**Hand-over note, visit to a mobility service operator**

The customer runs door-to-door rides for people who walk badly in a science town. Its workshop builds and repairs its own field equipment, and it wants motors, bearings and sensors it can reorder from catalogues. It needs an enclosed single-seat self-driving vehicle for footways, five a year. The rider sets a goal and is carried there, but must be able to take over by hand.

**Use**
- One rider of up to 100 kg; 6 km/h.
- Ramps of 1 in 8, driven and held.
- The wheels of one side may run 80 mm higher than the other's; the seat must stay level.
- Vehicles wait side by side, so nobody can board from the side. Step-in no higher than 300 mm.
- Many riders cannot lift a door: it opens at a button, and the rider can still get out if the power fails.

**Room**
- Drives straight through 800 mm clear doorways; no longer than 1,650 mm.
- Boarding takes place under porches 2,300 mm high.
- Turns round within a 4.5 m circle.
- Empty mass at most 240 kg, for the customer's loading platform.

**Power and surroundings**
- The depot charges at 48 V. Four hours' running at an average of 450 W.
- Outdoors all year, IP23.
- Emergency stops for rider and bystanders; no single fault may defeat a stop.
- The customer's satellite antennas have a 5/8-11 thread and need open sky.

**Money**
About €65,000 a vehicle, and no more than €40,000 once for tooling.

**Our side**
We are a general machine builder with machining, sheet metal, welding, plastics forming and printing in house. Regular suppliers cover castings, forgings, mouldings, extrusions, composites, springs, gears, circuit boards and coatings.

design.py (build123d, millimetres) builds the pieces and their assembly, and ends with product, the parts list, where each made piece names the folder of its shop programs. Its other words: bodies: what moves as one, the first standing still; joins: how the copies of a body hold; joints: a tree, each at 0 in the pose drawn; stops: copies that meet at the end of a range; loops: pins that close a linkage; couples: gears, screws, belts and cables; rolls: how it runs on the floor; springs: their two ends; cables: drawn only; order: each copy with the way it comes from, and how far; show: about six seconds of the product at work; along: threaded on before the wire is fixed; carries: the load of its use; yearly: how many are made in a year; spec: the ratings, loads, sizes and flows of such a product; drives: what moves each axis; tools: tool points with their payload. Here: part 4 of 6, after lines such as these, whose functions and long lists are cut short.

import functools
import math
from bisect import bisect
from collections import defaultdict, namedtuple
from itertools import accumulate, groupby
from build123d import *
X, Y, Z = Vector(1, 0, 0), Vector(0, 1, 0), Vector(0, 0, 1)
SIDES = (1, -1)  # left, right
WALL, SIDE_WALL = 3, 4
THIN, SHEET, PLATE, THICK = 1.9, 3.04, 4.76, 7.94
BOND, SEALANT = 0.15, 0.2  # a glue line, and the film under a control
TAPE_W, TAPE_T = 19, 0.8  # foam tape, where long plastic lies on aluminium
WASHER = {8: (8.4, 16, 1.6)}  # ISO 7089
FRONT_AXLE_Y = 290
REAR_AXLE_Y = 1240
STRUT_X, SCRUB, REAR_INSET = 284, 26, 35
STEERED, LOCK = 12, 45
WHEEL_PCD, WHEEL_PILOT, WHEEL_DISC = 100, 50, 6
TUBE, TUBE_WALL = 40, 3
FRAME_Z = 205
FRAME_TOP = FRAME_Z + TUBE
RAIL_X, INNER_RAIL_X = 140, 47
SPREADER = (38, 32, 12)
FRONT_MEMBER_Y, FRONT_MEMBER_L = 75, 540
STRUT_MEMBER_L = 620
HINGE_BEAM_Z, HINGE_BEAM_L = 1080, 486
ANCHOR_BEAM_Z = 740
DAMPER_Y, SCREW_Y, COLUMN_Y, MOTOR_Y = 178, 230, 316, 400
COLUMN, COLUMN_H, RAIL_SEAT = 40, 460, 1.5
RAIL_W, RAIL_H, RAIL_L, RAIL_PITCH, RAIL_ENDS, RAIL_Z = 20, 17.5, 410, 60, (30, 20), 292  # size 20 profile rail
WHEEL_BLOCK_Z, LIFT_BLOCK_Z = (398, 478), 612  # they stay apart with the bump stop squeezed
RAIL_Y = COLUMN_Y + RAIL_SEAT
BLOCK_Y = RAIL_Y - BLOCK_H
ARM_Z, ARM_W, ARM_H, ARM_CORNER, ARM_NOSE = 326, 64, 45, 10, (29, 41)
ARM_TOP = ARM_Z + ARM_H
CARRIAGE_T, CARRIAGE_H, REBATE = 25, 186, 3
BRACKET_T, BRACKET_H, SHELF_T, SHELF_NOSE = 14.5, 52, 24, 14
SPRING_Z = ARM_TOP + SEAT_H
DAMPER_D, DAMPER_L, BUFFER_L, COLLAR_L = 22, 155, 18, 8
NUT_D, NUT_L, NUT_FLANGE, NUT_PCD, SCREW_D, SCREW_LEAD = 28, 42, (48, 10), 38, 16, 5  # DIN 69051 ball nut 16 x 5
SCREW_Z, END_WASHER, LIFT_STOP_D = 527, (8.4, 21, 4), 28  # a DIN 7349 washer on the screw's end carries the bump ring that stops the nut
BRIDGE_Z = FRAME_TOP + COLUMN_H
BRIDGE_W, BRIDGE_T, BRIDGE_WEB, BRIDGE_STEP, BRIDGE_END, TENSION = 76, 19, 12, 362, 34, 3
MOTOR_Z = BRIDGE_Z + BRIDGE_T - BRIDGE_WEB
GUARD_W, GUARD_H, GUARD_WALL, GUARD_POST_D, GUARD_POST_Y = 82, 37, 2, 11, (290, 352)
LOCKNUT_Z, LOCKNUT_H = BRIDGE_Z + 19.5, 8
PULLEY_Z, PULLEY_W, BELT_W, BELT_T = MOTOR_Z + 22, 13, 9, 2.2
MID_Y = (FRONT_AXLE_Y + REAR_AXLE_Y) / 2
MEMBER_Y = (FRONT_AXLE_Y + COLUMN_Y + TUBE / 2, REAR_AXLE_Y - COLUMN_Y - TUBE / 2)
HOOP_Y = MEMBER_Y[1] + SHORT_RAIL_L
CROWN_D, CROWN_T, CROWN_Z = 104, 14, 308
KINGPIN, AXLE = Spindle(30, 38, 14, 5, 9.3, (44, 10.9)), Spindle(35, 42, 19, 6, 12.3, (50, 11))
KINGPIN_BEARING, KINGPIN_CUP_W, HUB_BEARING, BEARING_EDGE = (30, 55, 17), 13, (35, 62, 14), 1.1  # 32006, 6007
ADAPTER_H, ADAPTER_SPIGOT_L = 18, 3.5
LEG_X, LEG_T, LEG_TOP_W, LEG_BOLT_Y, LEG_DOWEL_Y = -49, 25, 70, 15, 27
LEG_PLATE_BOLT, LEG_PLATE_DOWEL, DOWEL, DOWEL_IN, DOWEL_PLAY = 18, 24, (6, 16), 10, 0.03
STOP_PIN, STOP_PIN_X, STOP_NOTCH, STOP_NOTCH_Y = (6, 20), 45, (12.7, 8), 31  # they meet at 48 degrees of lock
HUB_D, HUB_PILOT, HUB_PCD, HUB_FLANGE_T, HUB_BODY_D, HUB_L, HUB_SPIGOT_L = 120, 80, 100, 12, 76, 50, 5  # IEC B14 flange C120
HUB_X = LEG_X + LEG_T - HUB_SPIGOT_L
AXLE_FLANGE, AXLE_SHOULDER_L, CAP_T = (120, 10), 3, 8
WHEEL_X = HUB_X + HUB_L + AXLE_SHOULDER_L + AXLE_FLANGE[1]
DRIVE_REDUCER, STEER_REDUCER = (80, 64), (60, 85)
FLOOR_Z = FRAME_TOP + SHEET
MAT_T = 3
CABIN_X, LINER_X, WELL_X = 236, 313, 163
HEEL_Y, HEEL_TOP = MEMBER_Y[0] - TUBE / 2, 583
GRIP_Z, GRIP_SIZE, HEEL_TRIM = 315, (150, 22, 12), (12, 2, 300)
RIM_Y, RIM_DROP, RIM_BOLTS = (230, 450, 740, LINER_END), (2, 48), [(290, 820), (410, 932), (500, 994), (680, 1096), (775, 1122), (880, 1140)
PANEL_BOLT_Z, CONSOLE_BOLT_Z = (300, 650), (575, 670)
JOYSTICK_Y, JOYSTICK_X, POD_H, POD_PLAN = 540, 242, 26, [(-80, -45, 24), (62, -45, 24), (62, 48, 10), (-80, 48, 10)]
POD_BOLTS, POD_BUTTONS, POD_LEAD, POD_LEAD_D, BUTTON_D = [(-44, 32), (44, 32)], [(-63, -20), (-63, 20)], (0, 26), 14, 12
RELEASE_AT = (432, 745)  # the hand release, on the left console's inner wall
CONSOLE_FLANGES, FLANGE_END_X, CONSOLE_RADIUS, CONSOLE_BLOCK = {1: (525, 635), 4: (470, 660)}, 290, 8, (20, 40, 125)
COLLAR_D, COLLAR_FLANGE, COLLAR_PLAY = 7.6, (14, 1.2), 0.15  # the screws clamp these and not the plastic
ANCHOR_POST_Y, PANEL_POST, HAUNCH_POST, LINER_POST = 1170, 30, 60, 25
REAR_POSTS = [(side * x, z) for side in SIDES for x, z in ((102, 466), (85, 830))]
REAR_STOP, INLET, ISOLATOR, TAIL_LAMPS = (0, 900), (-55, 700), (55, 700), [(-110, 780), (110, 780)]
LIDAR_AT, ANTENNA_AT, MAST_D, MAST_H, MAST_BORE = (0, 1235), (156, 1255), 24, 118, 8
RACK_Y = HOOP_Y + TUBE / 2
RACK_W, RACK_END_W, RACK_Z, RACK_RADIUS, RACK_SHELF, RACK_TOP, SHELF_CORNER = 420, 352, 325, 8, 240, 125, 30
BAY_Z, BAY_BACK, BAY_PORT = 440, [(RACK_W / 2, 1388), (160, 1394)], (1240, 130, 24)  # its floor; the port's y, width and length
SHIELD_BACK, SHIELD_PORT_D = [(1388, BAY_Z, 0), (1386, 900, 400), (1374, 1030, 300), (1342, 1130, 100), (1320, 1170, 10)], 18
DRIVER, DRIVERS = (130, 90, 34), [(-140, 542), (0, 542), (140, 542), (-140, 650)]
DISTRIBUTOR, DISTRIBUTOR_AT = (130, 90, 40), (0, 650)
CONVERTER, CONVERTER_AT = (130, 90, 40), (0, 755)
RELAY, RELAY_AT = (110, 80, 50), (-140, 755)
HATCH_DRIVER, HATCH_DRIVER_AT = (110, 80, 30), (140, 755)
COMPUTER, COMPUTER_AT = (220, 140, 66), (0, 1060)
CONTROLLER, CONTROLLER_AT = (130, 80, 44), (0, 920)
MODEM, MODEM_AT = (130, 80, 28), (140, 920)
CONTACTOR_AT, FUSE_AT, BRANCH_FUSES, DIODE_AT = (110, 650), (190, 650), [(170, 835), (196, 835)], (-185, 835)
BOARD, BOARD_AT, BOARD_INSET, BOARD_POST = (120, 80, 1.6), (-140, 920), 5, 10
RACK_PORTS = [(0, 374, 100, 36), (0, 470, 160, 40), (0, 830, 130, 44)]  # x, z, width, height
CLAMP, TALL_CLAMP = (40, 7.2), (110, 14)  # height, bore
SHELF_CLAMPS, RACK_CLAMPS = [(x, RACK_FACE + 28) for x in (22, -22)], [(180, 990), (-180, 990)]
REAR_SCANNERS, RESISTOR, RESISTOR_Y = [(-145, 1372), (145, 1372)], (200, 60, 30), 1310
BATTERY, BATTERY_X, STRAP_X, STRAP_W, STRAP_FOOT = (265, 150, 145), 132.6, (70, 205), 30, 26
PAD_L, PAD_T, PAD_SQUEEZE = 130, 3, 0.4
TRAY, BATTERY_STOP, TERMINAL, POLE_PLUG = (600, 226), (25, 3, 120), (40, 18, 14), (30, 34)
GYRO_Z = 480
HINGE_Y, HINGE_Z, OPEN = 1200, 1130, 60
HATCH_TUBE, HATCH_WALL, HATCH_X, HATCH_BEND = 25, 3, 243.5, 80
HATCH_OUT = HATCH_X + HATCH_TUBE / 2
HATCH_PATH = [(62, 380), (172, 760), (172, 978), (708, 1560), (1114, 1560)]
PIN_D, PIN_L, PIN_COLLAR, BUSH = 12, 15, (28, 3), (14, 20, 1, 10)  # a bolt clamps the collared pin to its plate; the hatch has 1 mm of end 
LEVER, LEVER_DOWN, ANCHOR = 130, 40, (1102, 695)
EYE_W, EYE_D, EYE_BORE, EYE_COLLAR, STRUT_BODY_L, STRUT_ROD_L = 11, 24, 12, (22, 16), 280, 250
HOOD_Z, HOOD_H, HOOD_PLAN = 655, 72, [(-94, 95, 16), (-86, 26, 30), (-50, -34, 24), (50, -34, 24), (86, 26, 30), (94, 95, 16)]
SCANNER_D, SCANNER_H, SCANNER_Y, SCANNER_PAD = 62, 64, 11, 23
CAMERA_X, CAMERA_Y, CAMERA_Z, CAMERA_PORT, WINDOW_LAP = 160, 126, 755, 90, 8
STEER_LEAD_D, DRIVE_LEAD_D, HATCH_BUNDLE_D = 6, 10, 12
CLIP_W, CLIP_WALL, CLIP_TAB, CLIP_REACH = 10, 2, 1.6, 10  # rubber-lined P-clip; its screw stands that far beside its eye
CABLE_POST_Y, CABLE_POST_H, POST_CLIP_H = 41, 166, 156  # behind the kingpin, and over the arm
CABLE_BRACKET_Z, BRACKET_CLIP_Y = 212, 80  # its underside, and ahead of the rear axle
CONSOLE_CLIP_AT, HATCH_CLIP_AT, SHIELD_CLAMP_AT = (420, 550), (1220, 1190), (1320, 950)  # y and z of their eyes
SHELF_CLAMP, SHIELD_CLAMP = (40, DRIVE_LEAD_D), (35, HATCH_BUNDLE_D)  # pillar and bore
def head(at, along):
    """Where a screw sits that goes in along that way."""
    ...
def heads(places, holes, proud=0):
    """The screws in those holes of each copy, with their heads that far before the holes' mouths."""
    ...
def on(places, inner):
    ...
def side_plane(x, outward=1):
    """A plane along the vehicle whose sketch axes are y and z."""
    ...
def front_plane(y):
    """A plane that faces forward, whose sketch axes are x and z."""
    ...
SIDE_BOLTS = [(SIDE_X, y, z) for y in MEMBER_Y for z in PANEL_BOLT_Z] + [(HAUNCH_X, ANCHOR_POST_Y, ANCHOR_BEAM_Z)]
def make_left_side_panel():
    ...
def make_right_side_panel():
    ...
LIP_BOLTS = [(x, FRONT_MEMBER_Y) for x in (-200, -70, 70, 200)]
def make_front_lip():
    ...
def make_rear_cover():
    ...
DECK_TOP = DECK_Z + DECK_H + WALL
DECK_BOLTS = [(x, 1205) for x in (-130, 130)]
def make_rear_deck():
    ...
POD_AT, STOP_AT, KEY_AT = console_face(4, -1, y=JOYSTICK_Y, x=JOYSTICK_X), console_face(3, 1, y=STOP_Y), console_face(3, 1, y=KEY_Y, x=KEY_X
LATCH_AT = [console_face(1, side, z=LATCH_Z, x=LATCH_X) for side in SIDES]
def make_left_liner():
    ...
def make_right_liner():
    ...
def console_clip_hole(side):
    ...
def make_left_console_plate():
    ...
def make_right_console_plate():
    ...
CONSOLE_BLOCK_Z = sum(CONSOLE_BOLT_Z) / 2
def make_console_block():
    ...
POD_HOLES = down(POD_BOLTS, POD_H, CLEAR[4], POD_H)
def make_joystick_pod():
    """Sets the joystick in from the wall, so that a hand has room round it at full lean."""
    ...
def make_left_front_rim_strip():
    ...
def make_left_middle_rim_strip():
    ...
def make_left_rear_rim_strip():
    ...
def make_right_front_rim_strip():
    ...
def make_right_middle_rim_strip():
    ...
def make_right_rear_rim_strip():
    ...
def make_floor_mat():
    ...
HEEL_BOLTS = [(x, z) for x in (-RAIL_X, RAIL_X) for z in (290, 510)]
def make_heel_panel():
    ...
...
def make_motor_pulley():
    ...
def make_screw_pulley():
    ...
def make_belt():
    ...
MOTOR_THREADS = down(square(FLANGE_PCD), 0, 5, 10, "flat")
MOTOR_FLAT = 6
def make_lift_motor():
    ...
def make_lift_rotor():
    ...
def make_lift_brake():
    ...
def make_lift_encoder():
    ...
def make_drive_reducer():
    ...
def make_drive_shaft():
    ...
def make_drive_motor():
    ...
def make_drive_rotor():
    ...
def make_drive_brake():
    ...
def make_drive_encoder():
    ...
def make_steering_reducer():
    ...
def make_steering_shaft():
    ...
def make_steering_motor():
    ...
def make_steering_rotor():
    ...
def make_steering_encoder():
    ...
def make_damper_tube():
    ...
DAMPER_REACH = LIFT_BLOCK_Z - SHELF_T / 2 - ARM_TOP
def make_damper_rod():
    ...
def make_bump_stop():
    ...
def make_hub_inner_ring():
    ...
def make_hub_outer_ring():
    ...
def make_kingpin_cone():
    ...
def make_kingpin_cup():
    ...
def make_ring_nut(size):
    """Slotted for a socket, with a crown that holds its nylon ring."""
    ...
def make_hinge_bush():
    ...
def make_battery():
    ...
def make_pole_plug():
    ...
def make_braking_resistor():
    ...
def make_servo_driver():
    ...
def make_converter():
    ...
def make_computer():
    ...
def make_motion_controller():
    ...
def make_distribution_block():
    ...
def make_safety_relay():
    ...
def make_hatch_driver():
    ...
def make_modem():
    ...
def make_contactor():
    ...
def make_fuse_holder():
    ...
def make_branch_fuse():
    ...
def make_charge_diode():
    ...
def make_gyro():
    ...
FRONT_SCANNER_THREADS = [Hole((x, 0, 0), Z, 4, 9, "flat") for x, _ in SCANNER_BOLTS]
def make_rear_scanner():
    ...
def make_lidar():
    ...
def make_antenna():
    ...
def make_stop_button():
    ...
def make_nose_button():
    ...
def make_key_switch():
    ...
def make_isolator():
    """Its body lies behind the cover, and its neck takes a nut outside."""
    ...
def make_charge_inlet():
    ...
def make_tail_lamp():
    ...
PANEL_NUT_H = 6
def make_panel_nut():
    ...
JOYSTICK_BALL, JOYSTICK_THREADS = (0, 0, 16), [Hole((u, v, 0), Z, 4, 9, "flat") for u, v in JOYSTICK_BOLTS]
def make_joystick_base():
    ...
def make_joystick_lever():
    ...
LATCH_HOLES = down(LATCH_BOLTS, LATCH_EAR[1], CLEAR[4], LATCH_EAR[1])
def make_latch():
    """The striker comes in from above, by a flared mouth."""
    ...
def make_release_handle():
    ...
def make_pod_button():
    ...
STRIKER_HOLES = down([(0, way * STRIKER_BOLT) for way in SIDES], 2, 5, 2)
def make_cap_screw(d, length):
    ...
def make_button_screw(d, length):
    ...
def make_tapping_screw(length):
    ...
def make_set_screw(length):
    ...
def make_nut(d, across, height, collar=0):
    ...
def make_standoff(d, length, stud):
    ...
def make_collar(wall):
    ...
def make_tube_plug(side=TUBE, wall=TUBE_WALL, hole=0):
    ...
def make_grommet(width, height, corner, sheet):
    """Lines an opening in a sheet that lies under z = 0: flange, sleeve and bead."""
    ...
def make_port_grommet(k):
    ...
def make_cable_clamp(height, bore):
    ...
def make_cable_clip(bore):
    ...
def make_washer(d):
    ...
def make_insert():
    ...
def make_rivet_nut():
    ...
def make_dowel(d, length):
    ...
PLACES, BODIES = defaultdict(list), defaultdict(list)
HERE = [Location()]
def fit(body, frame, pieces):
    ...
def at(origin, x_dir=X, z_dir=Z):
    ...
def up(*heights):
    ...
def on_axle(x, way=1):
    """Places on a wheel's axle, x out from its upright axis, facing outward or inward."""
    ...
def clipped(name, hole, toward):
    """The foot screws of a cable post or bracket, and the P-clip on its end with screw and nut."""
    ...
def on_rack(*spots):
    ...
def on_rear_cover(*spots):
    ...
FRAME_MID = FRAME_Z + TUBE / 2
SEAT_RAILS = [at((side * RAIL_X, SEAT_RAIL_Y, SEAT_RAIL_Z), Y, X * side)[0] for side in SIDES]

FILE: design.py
STRUT_MEMBERS = [at((0, y, FRAME_MID), X * way)[0] for y, way in zip(MEMBER_Y, SIDES)]
fit("frame", Location(), {
    "Front member": at((0, FRONT_MEMBER_Y, FRAME_MID)),
    "Step plate": up(FRAME_TOP - THICK),
    "Front rail": [at((side * x, (FRONT_MEMBER_Y + MEMBER_Y[0]) / 2, FRAME_MID), Y)[0] for x in (RAIL_X, INNER_RAIL_X) for side in SIDES],
    "Strut member": STRUT_MEMBERS,
    "Short rail": [at((side * x, y, FRAME_MID), Y)[0] for x, y in ((INNER_RAIL_X, MID_Y), (RAIL_X, MID_Y), (STRUT_X, MID_Y), (RAIL_X, (MEMBER_Y[1] + HOOP_Y + TUBE) / 2)) for side in SIDES],
    "Upright": [at((side * RAIL_X, HOOP_Y, FRAME_TOP + UPRIGHT_L / 2), Z, Y)[0] for side in SIDES],
    "Hinge beam": at((0, HOOP_Y, HINGE_BEAM_Z)),
    "Anchor beam": at((0, HOOP_Y - TUBE, ANCHOR_BEAM_Z)),
    "Seat post": [at((side * RAIL_X, MEMBER_Y[0], FRAME_TOP + SEAT_POST_L / 2), Z, -Y)[0] for side in SIDES],
    "Seat rail": SEAT_RAILS,
    "Hinge plate": [side_plane(x).location for x in (HINGE_BEAM_L / 2, -HINGE_BEAM_L / 2 - THICK)],
    "Anchor plate": [side_plane(x).location for x in (HATCH_OUT, -HATCH_OUT - THICK)],
    "Floor plate": up(FRAME_TOP),
    "Battery tray": at((0, MID_Y, FRAME_TOP)),
    "Battery stop": [at((side * (BATTERY_X + BATTERY[0] / 2 + 0.1), MID_Y, FRAME_TOP + PLATE), -Y * side)[0] for side in SIDES],
    "Rack": HERE,
    "Splash shield": [side_plane(x).location for x in (RACK_W / 2, -RACK_W / 2 - SHEET)],
    "Bay floor": up(BAY_Z),
    "Tube plug": [at((side * STRUT_MEMBER_L / 2, y, FRAME_MID), Y, X * side)[0] for y in MEMBER_Y for side in SIDES] + [at((side * RAIL_X, RACK_Y, FRAME_MID), X, Y)[0] for side in SIDES]})

# The four struts: front left, front right, rear left, rear right
CORNERS = [(f"{end} {hand}", side, y) for end, y in (("front", FRONT_AXLE_Y), ("rear", REAR_AXLE_Y)) for hand, side in (("left", 1), ("right", -1))]
STRUTS = [Pos(side * STRUT_X, y, 0) * Rot(0, 0, 0 if y < MID_Y else 180) for _, side, y in CORNERS]
OUTWARD = [Pos(side * STRUT_X, y, 0) * Rot(0, 0, 90 - 90 * side) for _, side, y in CORNERS]
HUBS = [frame * Rot(0, 0, STEERED) for frame in OUTWARD[:2]] + [frame * Pos(-REAR_INSET, 0, 0) for frame in OUTWARD[2:]]
RAIL, CARRIAGE, BRACKET = at((0, RAIL_Y, RAIL_Z)), at((0, BLOCK_Y, ARM_Z), X, -Y), at((0, SCREW_Y, LIFT_BLOCK_Z))
SUPPORT, MOTOR = at((0, SCREW_Y, BRIDGE_Z)), at((0, MOTOR_Y, MOTOR_Z))
GUARD = up(BRIDGE_Z + BRIDGE_T)
SHELF_TOP = LIFT_BLOCK_Z + SHELF_T / 2
REDUCER_Z = ARM_TOP + ADAPTER_H
KINGPIN_BEARINGS = at((0, 0, ARM_Z + KINGPIN_BEARING[2]), X, -Z) + up(ARM_TOP - KINGPIN_BEARING[2])  # back to back
HUB_BEARINGS = on_axle(HUB_X) + on_axle(HUB_X + HUB_L - HUB_BEARING[2])
STEER_MOTOR = at((0, 0, REDUCER_Z + STEER_REDUCER[1]), -X, -Z)  # its socket faces the cable post
CABLE_BRACKETS = ["Left cable bracket", "Right cable bracket"]

for (corner, side, y), strut, outward, hub in zip(CORNERS, STRUTS, OUTWARD, HUBS):
    nipple_out = Rot(0, 0 if (side > 0) == (y < MID_Y) else 180, 0)
    fit("frame", strut, {
        "Column": at((0, COLUMN_Y, FRAME_TOP)),
        "Spreader": at((0, COLUMN_Y + TUBE / 2, FRAME_TOP - TUBE_WALL - SPREADER[2] / 2)),
        "Column screw, thread lock": heads(at((0, COLUMN_Y, FRAME_TOP)), COLUMN_END_HOLES[:2], TUBE_WALL + SPREADER[2]),
        "Bridge screw": heads(at((0, COLUMN_Y, FRAME_TOP)), COLUMN_END_HOLES[2:], BRIDGE_T),
        "Column dowel": [Pos(u, COLUMN_Y + v, BRIDGE_Z - DOWEL_IN) for u, v in COLUMN_DOWELS],
        "Profile rail": RAIL,
        "Rail screw": heads(RAIL, RAIL_HOLES),
        "Support housing": SUPPORT,
        "Support screw": heads(SUPPORT, SUPPORT_BOLT_HOLES),
        "Lift motor": MOTOR, "Lift brake": MOTOR, "Lift encoder": MOTOR,
        "Motor screw": heads(MOTOR, MOTOR_THREADS, BRIDGE_WEB),
        "Belt guard": GUARD,
        "Guard clamp": on(GUARD, [Pos(0, sum(GUARD_POST_Y) / 2, GUARD_H)]),
        "Guard clamp screw": heads(GUARD, GUARD_CLAMP_HOLES),
        "Guard screw, thread lock": heads(GUARD, GUARD_BOLT_HOLES),
        "Belt": at((0, SCREW_Y, PULLEY_Z + (PULLEY_W - BELT_W) / 2))})
    fit(f"{corner} lift rotor", strut, {
        "Lift rotor": MOTOR,
        "Motor pulley": at((0, MOTOR_Y, PULLEY_Z)),
        "Motor set screw, thread lock": at((MOTOR_FLAT + SET_SCREW_L[0], MOTOR_Y, PULLEY_Z + SET_SCREW_HOLES[0].at[2]), Y, X)})
    fit(f"{corner} screw", strut, {
        "Ball screw": SUPPORT, "Lift stop": SUPPORT, "Support bearings": SUPPORT,
        "Lower lift stop": at((0, SCREW_Y, SCREW_Z)),
        "End washer": at((0, SCREW_Y, SCREW_Z), X, -Z),
        "End screw, thread lock": heads(SUPPORT, SCREW_END_THREAD, END_WASHER[2]),
        "Locknut": at((0, SCREW_Y, LOCKNUT_Z)),
        "Screw pulley": at((0, SCREW_Y, PULLEY_Z)),
        "Pulley set screw, thread lock": at((SCREW_FLAT + SET_SCREW_L[1], SCREW_Y, PULLEY_Z + SET_SCREW_HOLES[1].at[2]), Y, X)})
    fit(f"{corner} lift", strut, {
        "Lift block": [Pos(0, RAIL_Y, LIFT_BLOCK_Z) * nipple_out],
        "Lift bracket": BRACKET,
        "Bracket screw": heads(BRACKET, BRACKET_BLOCK_HOLES),
        "Ball nut": at((0, SCREW_Y, SHELF_TOP)),
        "Nut screw": heads(BRACKET, NUT_HOLES, NUT_FLANGE[1]),
        "Damper rod": at((0, DAMPER_Y, ARM_TOP)),
        "Bump stop": at((0, DAMPER_Y, ARM_TOP + DAMPER_REACH - COLLAR_L - BUFFER_L)),
        "Damper nut": at((0, DAMPER_Y, SHELF_TOP))})
    arm = f"{corner} arm"
    fit(arm, strut, {
        "Wheel block": [Pos(0, RAIL_Y, z) * nipple_out for z in WHEEL_BLOCK_Z],
        "Carriage plate": CARRIAGE,
        "Block screw, thread lock": on(CARRIAGE, [Pos(u, v, CARRIAGE_T - CARRIAGE_BORE_DEPTH) for u, v in CARRIAGE_BLOCK_BOLTS]),
        "Steering arm" if y < MID_Y else "Drive arm": up(ARM_Z),
        "Arm screw": heads(up(ARM_Z), ARM_END_HOLES, CARRIAGE_T - REBATE),
        "Mudguard": up(ARM_Z),
        "Mudguard screw, thread lock": heads(up(ARM_Z), MUDGUARD_HOLES),
        "Spring seat": at((0, SCREW_Y, ARM_TOP)),
        "Coil spring": at((0, SCREW_Y, SPRING_Z)),
        "Damper tube": at((0, DAMPER_Y, ARM_TOP))})
    if y < MID_Y:
        carrier = f"{corner} knuckle"
        fit(arm, outward, {
            "Kingpin cup": KINGPIN_BEARINGS,
            "Steering adapter": up(ARM_TOP),
            "Steering reducer": at((0, 0, REDUCER_Z), X, -Z),
            "Reducer screw": heads(up(ARM_Z), REDUCER_HOLES, ADAPTER_H + CAP_T)})
        fit(arm, strut, {"Steering motor": STEER_MOTOR, "Steering encoder": STEER_MOTOR})
        fit(arm, strut * Pos(0, CABLE_POST_Y, ARM_TOP), {"Cable post": HERE, **clipped("Steering cable clip", POST_CLIP_HOLE, X)})
        fit(f"{corner} steering rotor", strut, {"Steering rotor": STEER_MOTOR})
        fit(carrier, hub, {
            "Kingpin": up(ARM_Z),
            "Stop pin": [Pos(way * STOP_PIN_X, 0, CROWN_Z + CROWN_T - STOP_PIN[1] / 2) for way in SIDES],
            "Kingpin cone": KINGPIN_BEARINGS,
            "Kingpin nut": up(ARM_TOP),
            "Steering shaft": at((0, 0, REDUCER_Z), X, -Z),
            "Crown screw, thread lock": [Pos(u, v, CROWN_Z + CROWN_T - CROWN_BORE[1]) for u, v in CROWN_BOLTS],
            "Hub cap": on_axle(LEG_X)})
    else:
        carrier, motor = arm, on(on_axle(LEG_X - DRIVE_REDUCER[1]), [Rot(0, 0, 45 * side)])  # its flats clear the hub screws
        fit(arm, outward, {"Leg plate": up(CROWN_Z), "Plate dowel": [Pos(u, v, ARM_Z - DOWEL_IN) for u, v in LEG_PLATE_DOWELS], "Plate screw": heads(up(ARM_Z), DRIVE_ARM_HOLES)})
        fit(arm, hub, {
            "Leg screw": [Pos(u, v, ARM_Z) for u, v in CROWN_BOLTS],
            "Drive reducer": on_axle(LEG_X),
            "Drive motor": motor, "Drive brake": motor, "Drive encoder": motor})
        fit(arm, hub * at((LEG_X, 0, CABLE_BRACKET_Z), -Y, -X)[0], {CABLE_BRACKETS[side < 0]: HERE, **clipped("Drive cable clip", bracket_clip_hole(side), Z)})
        fit(f"{corner} drive rotor", hub, {"Drive rotor": motor})
        fit(f"{corner} wheel", hub, {"Drive shaft": on_axle(LEG_X)})
    fit(carrier, hub, {
        "Leg": on_axle(LEG_X),
        "Dowel": [Pos(u, v, CROWN_Z - DOWEL_IN) for u, v in CROWN_DOWELS],
        "Hub housing": on_axle(HUB_X),
        "Hub outer ring": HUB_BEARINGS,
        "Hub screw": heads(on_axle(LEG_X), CAP_HOLES)})
    fit(f"{corner} wheel", hub, {
        "Axle": on_axle(HUB_X + HUB_L, -1),
        "Hub inner ring": HUB_BEARINGS,
        "Bearing spacer": on_axle(HUB_X + HUB_BEARING[2]),
        "Axle nut": on_axle(HUB_X, -1),
        "Rim": on_axle(WHEEL_X), "Tyre": on_axle(WHEEL_X),
        "Wheel screw, thread lock": heads(on_axle(HUB_X + HUB_L, -1), AXLE_HOLES, WHEEL_DISC)})

BULKHEADS = at((0, MEMBER_Y[0] + TUBE / 2 + SHEET, 0), X, -Y) + at((0, MEMBER_Y[1] - TUBE / 2, 0), X, -Y)
STRAPS = [Pos(side * x, MID_Y, FRAME_TOP + PLATE) for side in SIDES for x in STRAP_X]
GYRO = at((0, MEMBER_Y[0] + TUBE / 2 + SHEET, GYRO_Z), -X, Y)
SCANNERS = [Pos(x, y, RACK_Z + PLATE) for x, y in REAR_SCANNERS]
BOARD_POSTS = heads(HERE, BOARD_HOLES)
REAR_UNITS = {"Rear stop button": on_rear_cover(REAR_STOP), "Charge inlet": on_rear_cover(INLET), "Tail lamp": on_rear_cover(*TAIL_LAMPS)}
CABIN_UNITS = {"Stop button": [STOP_AT.location], "Key switch": [KEY_AT.location]}
RELEASE = at((CABIN_X, *RELEASE_AT), Y, -X)
LATCHES, POD, JOYSTICK = [plane.offset(SEALANT).location for plane in LATCH_AT], [POD_AT.offset(SEALANT).location], POD_AT.offset(SEALANT + POD_H).location
COVER_COLLARS = on(on_rear_cover(*REAR_POSTS), up(COLLAR_PLAY))
LINER_COLLARS = [head((side * (CABIN_X - COLLAR_PLAY), y, PANEL_BOLT_Z[1]), X * side) for side in SIDES for y in MEMBER_Y]
PANEL_COLLARS = [head((side * (x + SIDE_WALL + COLLAR_PLAY), y, z), -X * side) for side in SIDES for x, y, z in SIDE_BOLTS]
SHEAR_PLATES = [at((side * (STRUT_X + COLUMN / 2), MID_Y, 0), Y * side, X * side)[0] for side in SIDES]
RIM_STRIPS = [f"{hand} {part} rim strip" for hand in ("Left", "Right") for part in ("front", "middle", "rear")]
RIM_INSERTS = [head((side * LINER_X, y, z), X * side) for side in SIDES for y, z in RIM_BOLTS]
PORT_GROMMETS = dict(zip(["Low port grommet", "Middle port grommet", "High port grommet"], (on_rack(port[:2]) for port in RACK_PORTS)))
FOOT_T, POLE_Z = 3, FRAME_TOP + PLATE + BATTERY[2]
CONSOLE_CLIPS = [at(console_clip_hole(side).at, Y, X * side)[0] for side in SIDES]
SHIELD_CLAMPS = [at((side * (RACK_W / 2 + SHEET), *SHIELD_CLAMP_AT), Y, X * side)[0] for side in SIDES]
fit("frame", Location(), {
    "Bridge": [Pos(side * STRUT_X, MID_Y, BRIDGE_Z) for side in SIDES],
    "Belly plate": up(FRAME_Z - SHEET),
    "Belly screw": [head((x, y, FRAME_Z - SHEET), Z) for x, y in BELLY_BOLTS],
    "Bulkhead": BULKHEADS,
    "Bulkhead screw, thread lock": heads([strut * Pos(0, COLUMN_Y, FRAME_TOP) for strut in STRUTS], COLUMN_BACK_HOLES, SHEET),
    "Window grommet": on(BULKHEADS[1:], [Pos(x, z, SHEET) for x, z in WINDOWS]),
    **PORT_GROMMETS,
    "Floor grommet": at((0, BAY_PORT[0], BAY_Z + SHEET)),
    "Shield grommet": [head((side * (RACK_W / 2 + SHEET), *SHIELD_PORT), -X * side) for side in SIDES],
    "Rear bumper": HERE,
    "Shear plate": SHEAR_PLATES,
    "Shear screw, thread lock": heads(SHEAR_PLATES, SHEAR_HOLES[:-2]),
    "Battery": [Pos(side * BATTERY_X, MID_Y, FRAME_TOP + PLATE) for side in SIDES],
    **{name: [Pos(side * BATTERY_X, MID_Y + way * TERMINAL[0], POLE_Z) for side in SIDES] for name, way in (("Plus plug", 1), ("Minus plug", -1))},
    "Battery strap": STRAPS,
    "Battery pad": on(STRAPS, up(STRAP_H - PAD_T)),
    "Strap screw, thread lock": heads(STRAPS, STRAP_HOLES),
    "Gyro": GYRO,
    "Gyro screw": on(GYRO, [Pos(u, v, FOOT_T) for u, v in GYRO_FEET]),
    "Gyro nut": on(GYRO, [head((u, v, -SHEET), Z) for u, v in GYRO_FEET]),
    "Servo driver": on_rack(*DRIVERS), "Converter": on_rack(CONVERTER_AT), "Computer": on_rack(COMPUTER_AT), "Modem": on_rack(MODEM_AT),
    "Motion controller": on_rack(CONTROLLER_AT), "Contactor": on_rack(CONTACTOR_AT), "Fuse holder": on_rack(FUSE_AT), "Branch fuse": on_rack(*BRANCH_FUSES),
    "Distribution block": on_rack(DISTRIBUTOR_AT), "Safety relay": on_rack(RELAY_AT), "Hatch driver": on_rack(HATCH_DRIVER_AT), "Charge diode": on_rack(DIODE_AT),
    "Braking resistor": at((0, RESISTOR_Y, RACK_Z + PLATE)),
    "Unit screw, nylon patch": heads(HERE, UNIT_HOLES, FOOT_T),
    "Board standoff": BOARD_POSTS,
    "Safety board": on(on_rack(BOARD_AT), up(BOARD_POST)),
    "Board screw": on(BOARD_POSTS, up(BOARD_POST + BOARD[2])),
    "Rear scanner": SCANNERS,
    "Shelf clamp": [Pos(x, y, RACK_Z + PLATE) for x, y in SHELF_CLAMPS],
    "Shelf screw": heads(HERE, SHELF_HOLES),
    "Rack clamp": on(on_rack(*RACK_CLAMPS), [Rot(0, 0, 90)]),
    "Rack clamp screw": heads(HERE, CLAMP_HOLES),
    "Shield clamp": SHIELD_CLAMPS,
    "Shield clamp screw": on(SHIELD_CLAMPS, [head((0, 0, -SHEET), Z)]),
    "Cover post": on_rack(*REAR_POSTS),
    "Post screw, thread lock": heads(HERE, POST_HOLES),
    "Rear cover": HERE,
    "Cover collar": COVER_COLLARS,
    "Cover screw": on(COVER_COLLARS, up(COLLAR_FLANGE[1])),
    **REAR_UNITS, **CABIN_UNITS,
    "Rear panel nut": on(sum(REAR_UNITS.values(), []), up(-WALL - PANEL_NUT_H)),
    "Isolator": on_rear_cover(ISOLATOR), "Isolator nut": on_rear_cover(ISOLATOR),
    "Cabin panel nut": on(sum(CABIN_UNITS.values(), []), up(-WALL - PANEL_NUT_H)),
    "Rear deck": HERE,
    "Deck screw": [Pos(x, y, DECK_TOP) for x, y in DECK_BOLTS],
    "Deck nut": [at((x, y, RACK_TOP_Z - PLATE), X, -Z)[0] for x, y in DECK_BOLTS],
    "Lidar": at((*LIDAR_AT, DECK_TOP)),
    "Lidar screw": heads(HERE, LIDAR_HOLES),
    "Antenna mast": at((*ANTENNA_AT, DECK_TOP)),
    "Mast nut": at((*ANTENNA_AT, RACK_TOP_Z - PLATE), X, -Z),
    "Antenna": at((*ANTENNA_AT, DECK_TOP + MAST_H)),
    "Front lip": HERE,
    "Floor mat": up(FLOOR_Z),
    "Lip screw": [Pos(x, y, FLOOR_Z + MAT_T) for x, y in LIP_BOLTS],
    "Heel panel": [front_plane(HEEL_Y).location],
    "Heel screw": [head((x, HEEL_Y - WALL, z), Y) for x, z in HEEL_BOLTS],
    "Heel grip": at((0, HEEL_Y - WALL - BOND, GRIP_Z), X, -Y),
    "Heel trim": at((0, HEEL_Y - WALL - BOND, FLOOR_Z + MAT_T), -X),
    "Left console plate": HERE, "Right console plate": HERE,
    "Console block": [at((side * (STRUT_X - COLUMN / 2 - CONSOLE_BLOCK[0] / 2), MEMBER_Y[0], CONSOLE_BLOCK_Z), X * side)[0] for side in SIDES],
    "Console screw, thread lock": [head((side * (STRUT_X + COLUMN / 2), MEMBER_Y[0], z), -X * side) for side in SIDES for z in CONSOLE_BOLT_Z],
    "Console cable clip": CONSOLE_CLIPS,
    "Console clip screw, nylon patch": on(CONSOLE_CLIPS, up(CLIP_TAB)),
    "Left liner": HERE, "Right liner": HERE,
    "Release handle": RELEASE,
    "Release nut": on(RELEASE, up(-WALL - PANEL_NUT_H)),
    "Liner standoff": [head((side * (STRUT_X - COLUMN / 2), y, PANEL_BOLT_Z[1]), X * side) for side in SIDES for y in MEMBER_Y],
    "Liner collar": LINER_COLLARS,
    "Liner screw": on(LINER_COLLARS, up(COLLAR_FLANGE[1])),
    "Latch": LATCHES,
    "Latch screw, nylon patch": heads(LATCHES, LATCH_HOLES),
    "Console grommet": [POD_AT.location * Pos(*POD_LEAD)],
    "Joystick pod": POD,
    "Pod screw": heads(POD, POD_HOLES),
    "Pod button": on(POD, [Pos(u, v, POD_H) for u, v in POD_BUTTONS]),
    "Joystick base": [JOYSTICK],
    "Joystick screw": heads([JOYSTICK], JOYSTICK_THREADS, WALL),
    "Seat": HERE,
    "Rivet nut": heads(SEAT_RAILS, SEAT_RAIL_HOLES),
    "Seat screw, thread lock": heads(HERE, SEAT_HOLES),
    "Left side panel": HERE, "Right side panel": HERE, "Left fender bracket": HERE, "Right fender bracket": HERE,
    **dict.fromkeys(RIM_STRIPS, HERE),
    "Rim insert": RIM_INSERTS,
    "Rim screw": on(RIM_INSERTS, up(WALL)),
    "Fender screw": [head((side * FENDER_BOLT_X, FRONT_MEMBER_Y, FRAME_Z), Z) for side in SIDES],
    "Panel standoff": [head((side * (STRUT_X + COLUMN / 2), y, z), -X * side) for side in SIDES for _, y, z in SIDE_BOLTS[:-1]],
    "Haunch standoff": [head((side * (HATCH_OUT + THICK), ANCHOR_POST_Y, ANCHOR_BEAM_Z), -X * side) for side in SIDES],
    "Panel collar": PANEL_COLLARS,
    "Panel screw": on(PANEL_COLLARS, up(COLLAR_FLANGE[1]))})
fit("joystick", JOYSTICK, {"Joystick lever": [Pos(JOYSTICK_BALL)]})

# The hatch, raised
RAISED = Pos(0, HINGE_Y, HINGE_Z) * Rot(-OPEN, 0, 0) * Pos(0, -HINGE_Y, -HINGE_Z)
ARM_OUT, PIN_X = HATCH_OUT + THICK, HINGE_BEAM_L / 2 + THICK
EYE_X = ARM_OUT + (EYE_COLLAR[1] + SLEEVE_L) / 2
LEVER_AT = (RAISED * Pos(0, *LEVER_END)).position
STRUT_WAY = (LEVER_AT - Vector(0, *ANCHOR)).normalized()
STRIKERS = [at(NOSE_LINER_AT.from_local_coords((side * HATCH_X, STRIKER_RUN, 0)), X * side, -NOSE_LINER_AT.z_dir)[0] for side in SIDES]
FRONT_SCANNER = at((0, SCANNER_Y, SCANNER_FOOT), X, -Z)
CAMERA_WINDOWS = ["Left camera window", "Right camera window"]
HATCH_CLIPS = [at((side * HATCH_OUT, *HATCH_CLIP_BOLT), HATCH_CLIP_WAY, -X * side)[0] for side in SIDES]


def both_sides(x, y, z, way=1):
    """A place on each side, facing outward or inward."""
    return [at((side * x, y, z), Y, X * side * way)[0] for side in SIDES]


def eye_pins(y, z):
    """A sleeve on each side for a strut's eye, and the bolt that clamps it to its plate."""
    washer = WASHER[8][2]
    return {"Eye sleeve": both_sides(ARM_OUT, y, z),
            "Eye washer": both_sides(ARM_OUT + SLEEVE_L, y, z) + both_sides(HATCH_OUT, y, z, -1),
            "Eye bolt": both_sides(ARM_OUT + SLEEVE_L + washer, y, z),
            "Eye nut": both_sides(HATCH_OUT - washer, y, z, -1)}


def tube_ends(run, distance, way):
    return on([along_tube(run, distance).location], [head((side * HATCH_X, 0, 0), -Y * way) for side in SIDES])


fit("frame", Location(), {
    "Hinge pin": both_sides(PIN_X, HINGE_Y, HINGE_Z),
    "Hinge washer": both_sides(PIN_X + PIN_L, HINGE_Y, HINGE_Z) + both_sides(HINGE_BEAM_L / 2, HINGE_Y, HINGE_Z, -1),
    "Hinge bolt": both_sides(PIN_X + PIN_L + WASHER[8][2], HINGE_Y, HINGE_Z),
    "Hinge nut": both_sides(HINGE_BEAM_L / 2 - WASHER[8][2], HINGE_Y, HINGE_Z, -1),
    **eye_pins(*ANCHOR)})
fit("hatch", RAISED, {
    "Side tube": [Pos(side * HATCH_X, 0, 0) for side in SIDES],
    "Cross tube": [plane.location for plane in CROSS_AT],
    "Hatch arm": [side_plane(x).location for x in (HATCH_OUT, -ARM_OUT)],
    "Hinge bush": both_sides(HATCH_OUT, HINGE_Y, HINGE_Z),
    **eye_pins(*LEVER_END),
    "Hatch plug": tube_ends(0, 0, -1),
    "Cable bush": tube_ends(3, math.dist(*HATCH_PATH[3:]), 1),
    "Tube grommet": [HATCH_PORT.location * Pos(side * HATCH_X, 0, HATCH_TUBE / 2) for side in SIDES],
    "Hatch cable clip": HATCH_CLIPS,
    "Hatch clip screw, thread lock": on(HATCH_CLIPS, up(CLIP_TAB)),
    **dict.fromkeys(["Nose bracket", "Fascia bracket", "Brow bracket", "Roof bracket", "Left cowl block", "Right cowl block", "Nose panel", "Nose edge", "Sensor fascia", *CAMERA_WINDOWS,
                     "Cowl", "Brow lamp", "Scanner hood", "Roof", "Roof console", "Left arm cover", "Right arm cover", "Left arm liner", "Right arm liner", "Dash", "Dash pad", "Tablet cradle"], HERE),
    "Nose cheek": [side_plane(x).location for x in (HATCH_OUT + TAPE_T, -HATCH_OUT - TAPE_T - WALL)],
    "Hood screw": [head((x, FASCIA_BRACKET_Y, z), -Y) for x, z in HOOD_BOLTS],
    "Front scanner": FRONT_SCANNER,
    "Scanner screw": heads(FRONT_SCANNER, FRONT_SCANNER_THREADS, HOOD_Z + HOOD_H - SCANNER_FOOT),
    "Stereo camera": at((0, CAMERA_Y, CAMERA_Z), X, -Y),
    "Camera screw": heads(HERE, CAMERA_HOLES),
    "Windscreen": [SCREEN_AT.location],
    "Screen tape": [SCREEN_AT.location * Pos(side * HATCH_X, 0, -TAPE_T) for side in SIDES],
    "Cheek tape": [along_tube(0, 0).location * Pos(side * HATCH_OUT, 0, 0) * Rot(0, side * 90, 0) for side in SIDES],
    "Dash screw": heads(HERE, DASH_HOLES[:-1]),
    "Nose button": [NOSE_BUTTON_AT.location],
    "Nose button nut": on([NOSE_BUTTON_AT.location], up(-WALL - 2 * BOND - PANEL_NUT_H)),
    "Tablet": [TABLET_AT.location],
    "Tablet screw": heads(HERE, CRADLE_HOLES),
    "Nose liner": [NOSE_LINER_AT.location],
    "Nose liner screw": [head(NOSE_LINER_AT.from_local_coords((side * HATCH_X, NOSE_LINER_RUNS[0], 0)), NOSE_LINER_AT.z_dir) for side in SIDES],
    "Striker": STRIKERS,
    "Striker screw": heads(STRIKERS, STRIKER_HOLES)})
HATCH_STRUTS = [("spindle", 1, "Spindle tube", "Spindle rod"), ("gas", -1, "Gas rod", "Gas tube")]  # the gas spring stands rod down, so that its oil wets the seal
for _, side, foot, top in HATCH_STRUTS:
    fit(foot.lower(), Pos(side * EYE_X, 0, 0), {foot: at((0, *ANCHOR), X, STRUT_WAY)})
    fit(top.lower(), Pos(side * EYE_X, 0, 0), {top: at(LEVER_AT, X, -STRUT_WAY)})


def copies(name, piece):
    return [place * piece for place in PLACES[name]]


if __name__ == "__main__":
    assembly = Compound(children=[
        *copies("Front member", make_front_member()),  # Front member
        *copies("Step plate", make_step_plate()),  # Step plate
        *copies("Front rail", make_front_rail()),  # Front rail
        *copies("Strut member", make_strut_member()),  # Strut member
        *copies("Short rail", make_short_rail()),  # Short rail
        *copies("Upright", make_upright()),  # Upright
        *copies("Hinge beam", make_hinge_beam()),  # Hinge beam
        *copies("Anchor beam", make_anchor_beam()),  # Anchor beam
        *copies("Seat post", make_seat_post()),  # Seat post
        *copies("Seat rail", make_seat_rail()),  # Seat rail
        *copies("Hinge plate", make_hinge_plate()),  # Hinge plate
        *copies("Anchor plate", make_anchor_plate()),  # Anchor plate
        *copies("Floor plate", make_floor_plate()),  # Floor plate
        *copies("Battery tray", make_battery_tray()),  # Battery tray

        *copies("Battery stop", make_battery_stop()),  # Battery stop
        *copies("Rack", make_rack()),  # Rack
        *copies("Splash shield", make_splash_shield()),  # Splash shield
        *copies("Bay floor", make_bay_floor()),  # Bay floor
        *copies("Tube plug", make_tube_plug()),  # Tube plug
        *copies("Column", make_column()),  # Column
        *copies("Spreader", make_spreader()),  # Spreader
        *copies("Column screw, thread lock", make_cap_screw(8, 30)),  # Column screw, thread lock
        *copies("Bridge screw", make_cap_screw(8, 35)),  # Bridge screw
        *copies("Column dowel", make_dowel(*DOWEL)),  # Column dowel
        *copies("Profile rail", make_profile_rail()),  # Profile rail
        *copies("Rail screw", make_cap_screw(5, 20)),  # Rail screw
        *copies("Support housing", make_support_housing()),  # Support housing
        *copies("Support screw", make_cap_screw(4, 12)),  # Support screw
        *copies("Lift motor", make_lift_motor()),  # Lift motor
        *copies("Lift brake", make_lift_brake()),  # Lift brake
        *copies("Lift encoder", make_lift_encoder()),  # Lift encoder
        *copies("Motor screw", make_cap_screw(5, 20)),  # Motor screw
        *copies("Belt guard", make_belt_guard()),  # Belt guard
        *copies("Guard clamp", make_cable_clamp(*CLAMP)),  # Guard clamp
        *copies("Guard clamp screw", make_cap_screw(4, 10)),  # Guard clamp screw
        *copies("Guard screw, thread lock", make_cap_screw(4, 45)),  # Guard screw, thread lock
        *copies("Belt", make_belt()),  # Belt
        *copies("Lift rotor", make_lift_rotor()),  # Lift rotor
        *copies("Motor pulley", make_motor_pulley()),  # Motor pulley
        *copies("Motor set screw, thread lock", make_set_screw(SET_SCREW_L[0])),  # Motor set screw, thread lock
        *copies("Ball screw", make_ball_screw()),  # Ball screw
        *copies("End washer", make_end_washer()),  # End washer
        *copies("End screw, thread lock", make_cap_screw(8, 16)),  # End screw, thread lock
        *copies("Lift stop", make_lift_stop()),  # Lift stop
        *copies("Lower lift stop", make_lower_lift_stop()),  # Lower lift stop
        *copies("Support bearings", make_support_bearings()),  # Support bearings
        *copies("Locknut", make_locknut()),  # Locknut
        *copies("Screw pulley", make_screw_pulley()),  # Screw pulley
        *copies("Pulley set screw, thread lock", make_set_screw(SET_SCREW_L[1])),  # Pulley set screw, thread lock
        *copies("Lift block", make_rail_block()),  # Lift block
        *copies("Lift bracket", make_lift_bracket()),  # Lift bracket
        *copies("Bracket screw", make_cap_screw(5, 20)),  # Bracket screw
        *copies("Ball nut", make_ball_nut()),  # Ball nut
        *copies("Nut screw", make_cap_screw(5, 20)),  # Nut screw
        *copies("Damper rod", make_damper_rod()),  # Damper rod
        *copies("Bump stop", make_bump_stop()),  # Bump stop
        *copies("Damper nut", make_nut(8, 13, 6.8, 2.4)),  # Damper nut
        *copies("Wheel block", make_rail_block()),  # Wheel block
        *copies("Carriage plate", make_carriage_plate()),  # Carriage plate
        *copies("Block screw, thread lock", make_cap_screw(5, 20)),  # Block screw, thread lock
        *copies("Steering arm", make_steering_arm()),  # Steering arm
        *copies("Arm screw", make_cap_screw(8, 40)),  # Arm screw
        *copies("Mudguard", make_mudguard()),  # Mudguard
        *copies("Mudguard screw, thread lock", make_cap_screw(4, 10)),  # Mudguard screw, thread lock
        *copies("Spring seat", make_spring_seat()),  # Spring seat
        *copies("Coil spring", make_coil_spring()),  # Coil spring
        *copies("Damper tube", make_damper_tube()),  # Damper tube
        *copies("Kingpin cup", make_kingpin_cup()),  # Kingpin cup
        *copies("Steering adapter", make_steering_adapter()),  # Steering adapter
        *copies("Steering reducer", make_steering_reducer()),  # Steering reducer
        *copies("Reducer screw", make_cap_screw(5, 40)),  # Reducer screw
        *copies("Steering motor", make_steering_motor()),  # Steering motor
        *copies("Steering encoder", make_steering_encoder()),  # Steering encoder
        *copies("Steering rotor", make_steering_rotor()),  # Steering rotor
        *copies("Kingpin", make_kingpin()),  # Kingpin
        *copies("Stop pin", make_dowel(*STOP_PIN)),  # Stop pin
        *copies("Kingpin cone", make_kingpin_cone()),  # Kingpin cone
        *copies("Kingpin nut", make_ring_nut(KINGPIN)),  # Kingpin nut
        *copies("Steering shaft", make_steering_shaft()),  # Steering shaft
        *copies("Crown screw, thread lock", make_cap_screw(8, 25)),  # Crown screw, thread lock
        *copies("Hub cap", make_hub_cap()),  # Hub cap
        *copies("Leg", make_leg()),  # Leg
        *copies("Dowel", make_dowel(*DOWEL)),  # Dowel
        *copies("Hub housing", make_hub_housing()),  # Hub housing
        *copies("Hub outer ring", make_hub_outer_ring()),  # Hub outer ring
        *copies("Hub screw", make_cap_screw(6, 45)),  # Hub screw
        *copies("Axle", make_axle()),  # Axle
        *copies("Hub inner ring", make_hub_inner_ring()),  # Hub inner ring
        *copies("Bearing spacer", make_bearing_spacer()),  # Bearing spacer
        *copies("Axle nut", make_ring_nut(AXLE)),  # Axle nut
        *copies("Rim", make_rim()),  # Rim
        *copies("Tyre", make_tyre()),  # Tyre
        *copies("Wheel screw, thread lock", make_cap_screw(8, 16)),  # Wheel screw, thread lock
        *copies("Drive arm", make_drive_arm()),  # Drive arm
        *copies("Leg plate", make_leg_plate()),  # Leg plate
        *copies("Plate dowel", make_dowel(*DOWEL)),  # Plate dowel
        *copies("Plate screw", make_cap_screw(8, 60)),  # Plate screw
        *copies("Leg screw", make_cap_screw(8, 35)),  # Leg screw
        *copies("Drive reducer", make_drive_reducer()),  # Drive reducer
        *copies("Drive motor", make_drive_motor()),  # Drive motor
        *copies("Drive brake", make_drive_brake()),  # Drive brake
        *copies("Drive encoder", make_drive_encoder()),  # Drive encoder
        *copies("Drive rotor", make_drive_rotor()),  # Drive rotor
        *copies("Drive shaft", make_drive_shaft()),  # Drive shaft
        *copies("Cable post", make_cable_post()),  # Cable post
        *copies("Left cable bracket", make_left_cable_bracket()),  # Left cable bracket
        *copies("Right cable bracket", make_right_cable_bracket()),  # Right cable bracket
        *copies("Angle screw, thread lock", make_cap_screw(4, 10)),  # Angle screw, thread lock
        *copies("Steering cable clip", make_cable_clip(STEER_LEAD_D)),  # Steering cable clip
        *copies("Drive cable clip", make_cable_clip(DRIVE_LEAD_D)),  # Drive cable clip
        *copies("Clip screw", make_cap_screw(4, 12)),  # Clip screw
        *copies("Clip nut", make_nut(4, 7, 3.2, 1.8)),  # Clip nut
        *copies("Bridge", make_bridge()),  # Bridge
        *copies("Belly plate", make_belly_plate()),  # Belly plate
        *copies("Belly screw", make_tapping_screw(13)),  # Belly screw
        *copies("Bulkhead", make_bulkhead()),  # Bulkhead
        *copies("Bulkhead screw, thread lock", make_cap_screw(6, 16)),  # Bulkhead screw, thread lock
        *copies("Window grommet", make_grommet(*WINDOW, SHEET)),  # Window grommet
        *copies("Low port grommet", make_port_grommet(0)),  # Low port grommet
        *copies("Middle port grommet", make_port_grommet(1)),  # Middle port grommet
        *copies("High port grommet", make_port_grommet(2)),  # High port grommet
        *copies("Floor grommet", make_grommet(*BAY_PORT[1:], BAY_PORT[2] / 2, SHEET)),  # Floor grommet
        *copies("Shield grommet", make_grommet(SHIELD_PORT_D, SHIELD_PORT_D, SHIELD_PORT_D / 2, SHEET)),  # Shield grommet
        *copies("Rear bumper", make_rear_bumper()),  # Rear bumper
        *copies("Shear plate", make_shear_plate()),  # Shear plate
        *copies("Shear screw, thread lock", make_cap_screw(8, 12)),  # Shear screw, thread lock
        *copies("Battery", make_battery()),  # Battery
        *copies("Plus plug", make_pole_plug()),  # Plus plug
        *copies("Minus plug", make_pole_plug()),  # Minus plug
        *copies("Battery strap", make_battery_strap()),  # Battery strap
        *copies("Battery pad", make_battery_pad()),  # Battery pad
        *copies("Strap screw, thread lock", make_cap_screw(4, 8)),  # Strap screw, thread lock
        *copies("Gyro", make_gyro()),  # Gyro
        *copies("Gyro screw", make_cap_screw(4, 12)),  # Gyro screw
        *copies("Gyro nut", make_nut(4, 7, 3.2, 1.8)),  # Gyro nut
        *copies("Servo driver", make_servo_driver()),  # Servo driver
        *copies("Converter", make_converter()),  # Converter
        *copies("Computer", make_computer()),  # Computer
        *copies("Modem", make_modem()),  # Modem
        *copies("Motion controller", make_motion_controller()),  # Motion controller
        *copies("Contactor", make_contactor()),  # Contactor
        *copies("Fuse holder", make_fuse_holder()),  # Fuse holder
        *copies("Branch fuse", make_branch_fuse()),  # Branch fuse
        *copies("Distribution block", make_distribution_block()),  # Distribution block
        *copies("Safety relay", make_safety_relay()),  # Safety relay
        *copies("Hatch driver", make_hatch_driver()),  # Hatch driver
        *copies("Charge diode", make_charge_diode()),  # Charge diode
        *copies("Braking resistor", make_braking_resistor()),  # Braking resistor
        *copies("Unit screw, nylon patch", make_cap_screw(4, 8)),  # Unit screw, nylon patch
        *copies("Board standoff", make_standoff(3, BOARD_POST, 6)),  # Board standoff
        *copies("Safety board", make_safety_board()),  # Safety board
        *copies("Board screw", make_cap_screw(3, 6)),  # Board screw
        *copies("Rear scanner", make_rear_scanner()),  # Rear scanner
        *copies("Shelf clamp", make_cable_clamp(*SHELF_CLAMP)),  # Shelf clamp
        *copies("Shelf screw", make_cap_screw(4, 12)),  # Shelf screw
        *copies("Rack clamp", make_cable_clamp(*TALL_CLAMP)),  # Rack clamp
        *copies("Rack clamp screw", make_cap_screw(4, 12)),  # Rack clamp screw
        *copies("Shield clamp", make_cable_clamp(*SHIELD_CLAMP)),  # Shield clamp
        *copies("Shield clamp screw", make_cap_screw(4, 12)),  # Shield clamp screw
        *copies("Cover post", make_cover_post()),  # Cover post
        *copies("Post screw, thread lock", make_cap_screw(6, 16)),  # Post screw, thread lock
        *copies("Rear cover", make_rear_cover()),  # Rear cover
        *copies("Cover collar", make_collar(WALL)),  # Cover collar
        *copies("Cover screw", make_button_screw(6, 16)),  # Cover screw
        *copies("Rear stop button", make_stop_button()),  # Rear stop button
        *copies("Charge inlet", make_charge_inlet()),  # Charge inlet
        *copies("Tail lamp", make_tail_lamp()),  # Tail lamp
        *copies("Stop button", make_stop_button()),  # Stop button
        *copies("Key switch", make_key_switch()),  # Key switch
        *copies("Nose button", make_nose_button()),  # Nose button
        *copies("Nose button nut", make_panel_nut()),  # Nose button nut
        *copies("Rear panel nut", make_panel_nut()),  # Rear panel nut
        *copies("Isolator", make_isolator()),  # Isolator
        *copies("Isolator nut", make_panel_nut()),  # Isolator nut
        *copies("Cabin panel nut", make_panel_nut()),  # Cabin panel nut
        *copies("Rear deck", make_rear_deck()),  # Rear deck
        *copies("Deck screw", make_button_screw(6, 16)),  # Deck screw
        *copies("Deck nut", make_nut(6, 10, 5.2, 1.8)),  # Deck nut
        *copies("Lidar", make_lidar()),  # Lidar
        *copies("Lidar screw", make_cap_screw(6, 16)),  # Lidar screw
        *copies("Antenna mast", make_antenna_mast()),  # Antenna mast
        *copies("Mast nut", make_nut(16, 24, 8)),  # Mast nut
        *copies("Antenna", make_antenna()),  # Antenna
        *copies("Front lip", make_front_lip()),  # Front lip
        *copies("Floor mat", make_floor_mat()),  # Floor mat
        *copies("Lip screw", make_tapping_screw(13)),  # Lip screw
        *copies("Heel panel", make_heel_panel()),  # Heel panel
        *copies("Heel screw", make_tapping_screw(13)),  # Heel screw
        *copies("Heel grip", make_heel_grip()),  # Heel grip
        *copies("Heel trim", make_heel_trim()),  # Heel trim
        *copies("Console grommet", make_grommet(POD_LEAD_D, POD_LEAD_D, POD_LEAD_D / 2, WALL + SEALANT + PLATE)),  # Console grommet
        *copies("Left console plate", make_left_console_plate()),  # Left console plate
        *copies("Right console plate", make_right_console_plate()),  # Right console plate
        *copies("Console block", make_console_block()),  # Console block
        *copies("Console screw, thread lock", make_cap_screw(8, 55)),  # Console screw, thread lock
        *copies("Console cable clip", make_cable_clip(STEER_LEAD_D)),  # Console cable clip
        *copies("Console clip screw, nylon patch", make_cap_screw(4, 6)),  # Console clip screw, nylon patch
        *copies("Left liner", make_left_liner()),  # Left liner
        *copies("Right liner", make_right_liner()),  # Right liner
        *copies("Liner standoff", make_standoff(6, LINER_POST, 10)),  # Liner standoff
        *copies("Liner collar", make_collar(WALL)),  # Liner collar
        *copies("Liner screw", make_button_screw(6, 16)),  # Liner screw
        *copies("Release handle", make_release_handle()),  # Release handle
        *copies("Release nut", make_panel_nut()),  # Release nut
        *copies("Latch", make_latch()),  # Latch
        *copies("Latch screw, nylon patch", make_cap_screw(4, 12)),  # Latch screw, nylon patch
        *copies("Joystick pod", make_joystick_pod()),  # Joystick pod
        *copies("Pod screw", make_cap_screw(4, 35)),  # Pod screw
        *copies("Pod button", make_pod_button()),  # Pod button
        *copies("Joystick base", make_joystick_base()),  # Joystick base
        *copies("Joystick screw", make_cap_screw(4, 10)),  # Joystick screw
        *copies("Seat", make_seat()),  # Seat
        *copies("Rivet nut", make_rivet_nut()),  # Rivet nut
        *copies("Seat screw, thread lock", make_cap_screw(8, 20)),  # Seat screw, thread lock
        *copies("Left side panel", make_left_side_panel()),  # Left side panel
        *copies("Right side panel", make_right_side_panel()),  # Right side panel
        *copies("Left fender bracket", make_left_fender_bracket()),  # Left fender bracket
        *copies("Right fender bracket", make_right_fender_bracket()),  # Right fender bracket
        *copies("Left front rim strip", make_left_front_rim_strip()),  # Left front rim strip
        *copies("Left middle rim strip", make_left_middle_rim_strip()),  # Left middle rim strip
        *copies("Left rear rim strip", make_left_rear_rim_strip()),  # Left rear rim strip
        *copies("Right front rim strip", make_right_front_rim_strip()),  # Right front rim strip
        *copies("Right middle rim strip", make_right_middle_rim_strip()),  # Right middle rim strip
        *copies("Right rear rim strip", make_right_rear_rim_strip()),  # Right rear rim strip
        *copies("Rim insert", make_insert()),  # Rim insert
        *copies("Rim screw", make_button_screw(4, 8)),  # Rim screw
        *copies("Fender screw", make_tapping_screw(16)),  # Fender screw
        *copies("Panel standoff", make_standoff(6, PANEL_POST, 10)),  # Panel standoff
        *copies("Haunch standoff", make_standoff(6, HAUNCH_POST, 8)),  # Haunch standoff
        *copies("Panel collar", make_collar(SIDE_WALL)),  # Panel collar
        *copies("Panel screw", make_button_screw(6, 16)),  # Panel screw
        *copies("Joystick lever", make_joystick_lever()),  # Joystick lever
        *copies("Hinge pin", make_hinge_pin()),  # Hinge pin
        *copies("Hinge washer", make_washer(8)),  # Hinge washer
        *copies("Hinge bolt", make_cap_screw(8, 40)),  # Hinge bolt
        *copies("Hinge nut", make_nut(8, 13, 6.8, 2.4)),  # Hinge nut
        *copies("Eye sleeve", make_eye_sleeve()),  # Eye sleeve
        *copies("Eye washer", make_washer(8)),  # Eye washer
        *copies("Eye bolt", make_cap_screw(8, 50)),  # Eye bolt
        *copies("Eye nut", make_nut(8, 13, 6.8, 2.4)),  # Eye nut
        *copies("Side tube", make_side_tube()),  # Side tube
        *copies("Cross tube", make_cross_tube()),  # Cross tube
        *copies("Hatch arm", make_hatch_arm()),  # Hatch arm
        *copies("Hinge bush", make_hinge_bush()),  # Hinge bush
        *copies("Hatch plug", make_tube_plug(HATCH_TUBE, HATCH_WALL)),  # Hatch plug
        *copies("Cable bush", make_tube_plug(HATCH_TUBE, HATCH_WALL, 14)),  # Cable bush
        *copies("Tube grommet", make_grommet(HATCH_PORT_D, HATCH_PORT_D, HATCH_PORT_D / 2, HATCH_WALL)),  # Tube grommet
        *copies("Hatch cable clip", make_cable_clip(HATCH_BUNDLE_D)),  # Hatch cable clip
        *copies("Hatch clip screw, thread lock", make_cap_screw(4, 8)),  # Hatch clip screw, thread lock
        *copies("Nose bracket", make_nose_bracket()),  # Nose bracket
        *copies("Fascia bracket", make_fascia_bracket()),  # Fascia bracket
        *copies("Brow bracket", make_brow_bracket()),  # Brow bracket
        *copies("Roof bracket", make_roof_bracket()),  # Roof bracket
        *copies("Left cowl block", make_left_cowl_block()),  # Left cowl block
        *copies("Right cowl block", make_right_cowl_block()),  # Right cowl block
        *copies("Nose panel", make_nose_panel()),  # Nose panel
        *copies("Nose edge", make_nose_edge()),  # Nose edge
        *copies("Sensor fascia", make_sensor_fascia()),  # Sensor fascia
        *copies("Left camera window", make_left_camera_window()),  # Left camera window
        *copies("Right camera window", make_right_camera_window()),  # Right camera window
        *copies("Cowl", make_cowl()),  # Cowl
        *copies("Brow lamp", make_brow_lamp()),  # Brow lamp
        *copies("Scanner hood", make_scanner_hood()),  # Scanner hood
        *copies("Roof", make_roof()),  # Roof
        *copies("Roof console", make_roof_console()),  # Roof console
        *copies("Left arm cover", make_left_arm_cover()),  # Left arm cover
        *copies("Right arm cover", make_right_arm_cover()),  # Right arm cover
        *copies("Left arm liner", make_left_arm_liner()),  # Left arm liner
        *copies("Right arm liner", make_right_arm_liner()),  # Right arm liner
        *copies("Dash pad", make_dash_pad()),  # Dash pad
        *copies("Dash", make_dash()),  # Dash
        *copies("Tablet cradle", make_tablet_cradle()),  # Tablet cradle
        *copies("Nose cheek", make_nose_cheek()),  # Nose cheek
        *copies("Hood screw", make_tapping_screw(32)),  # Hood screw
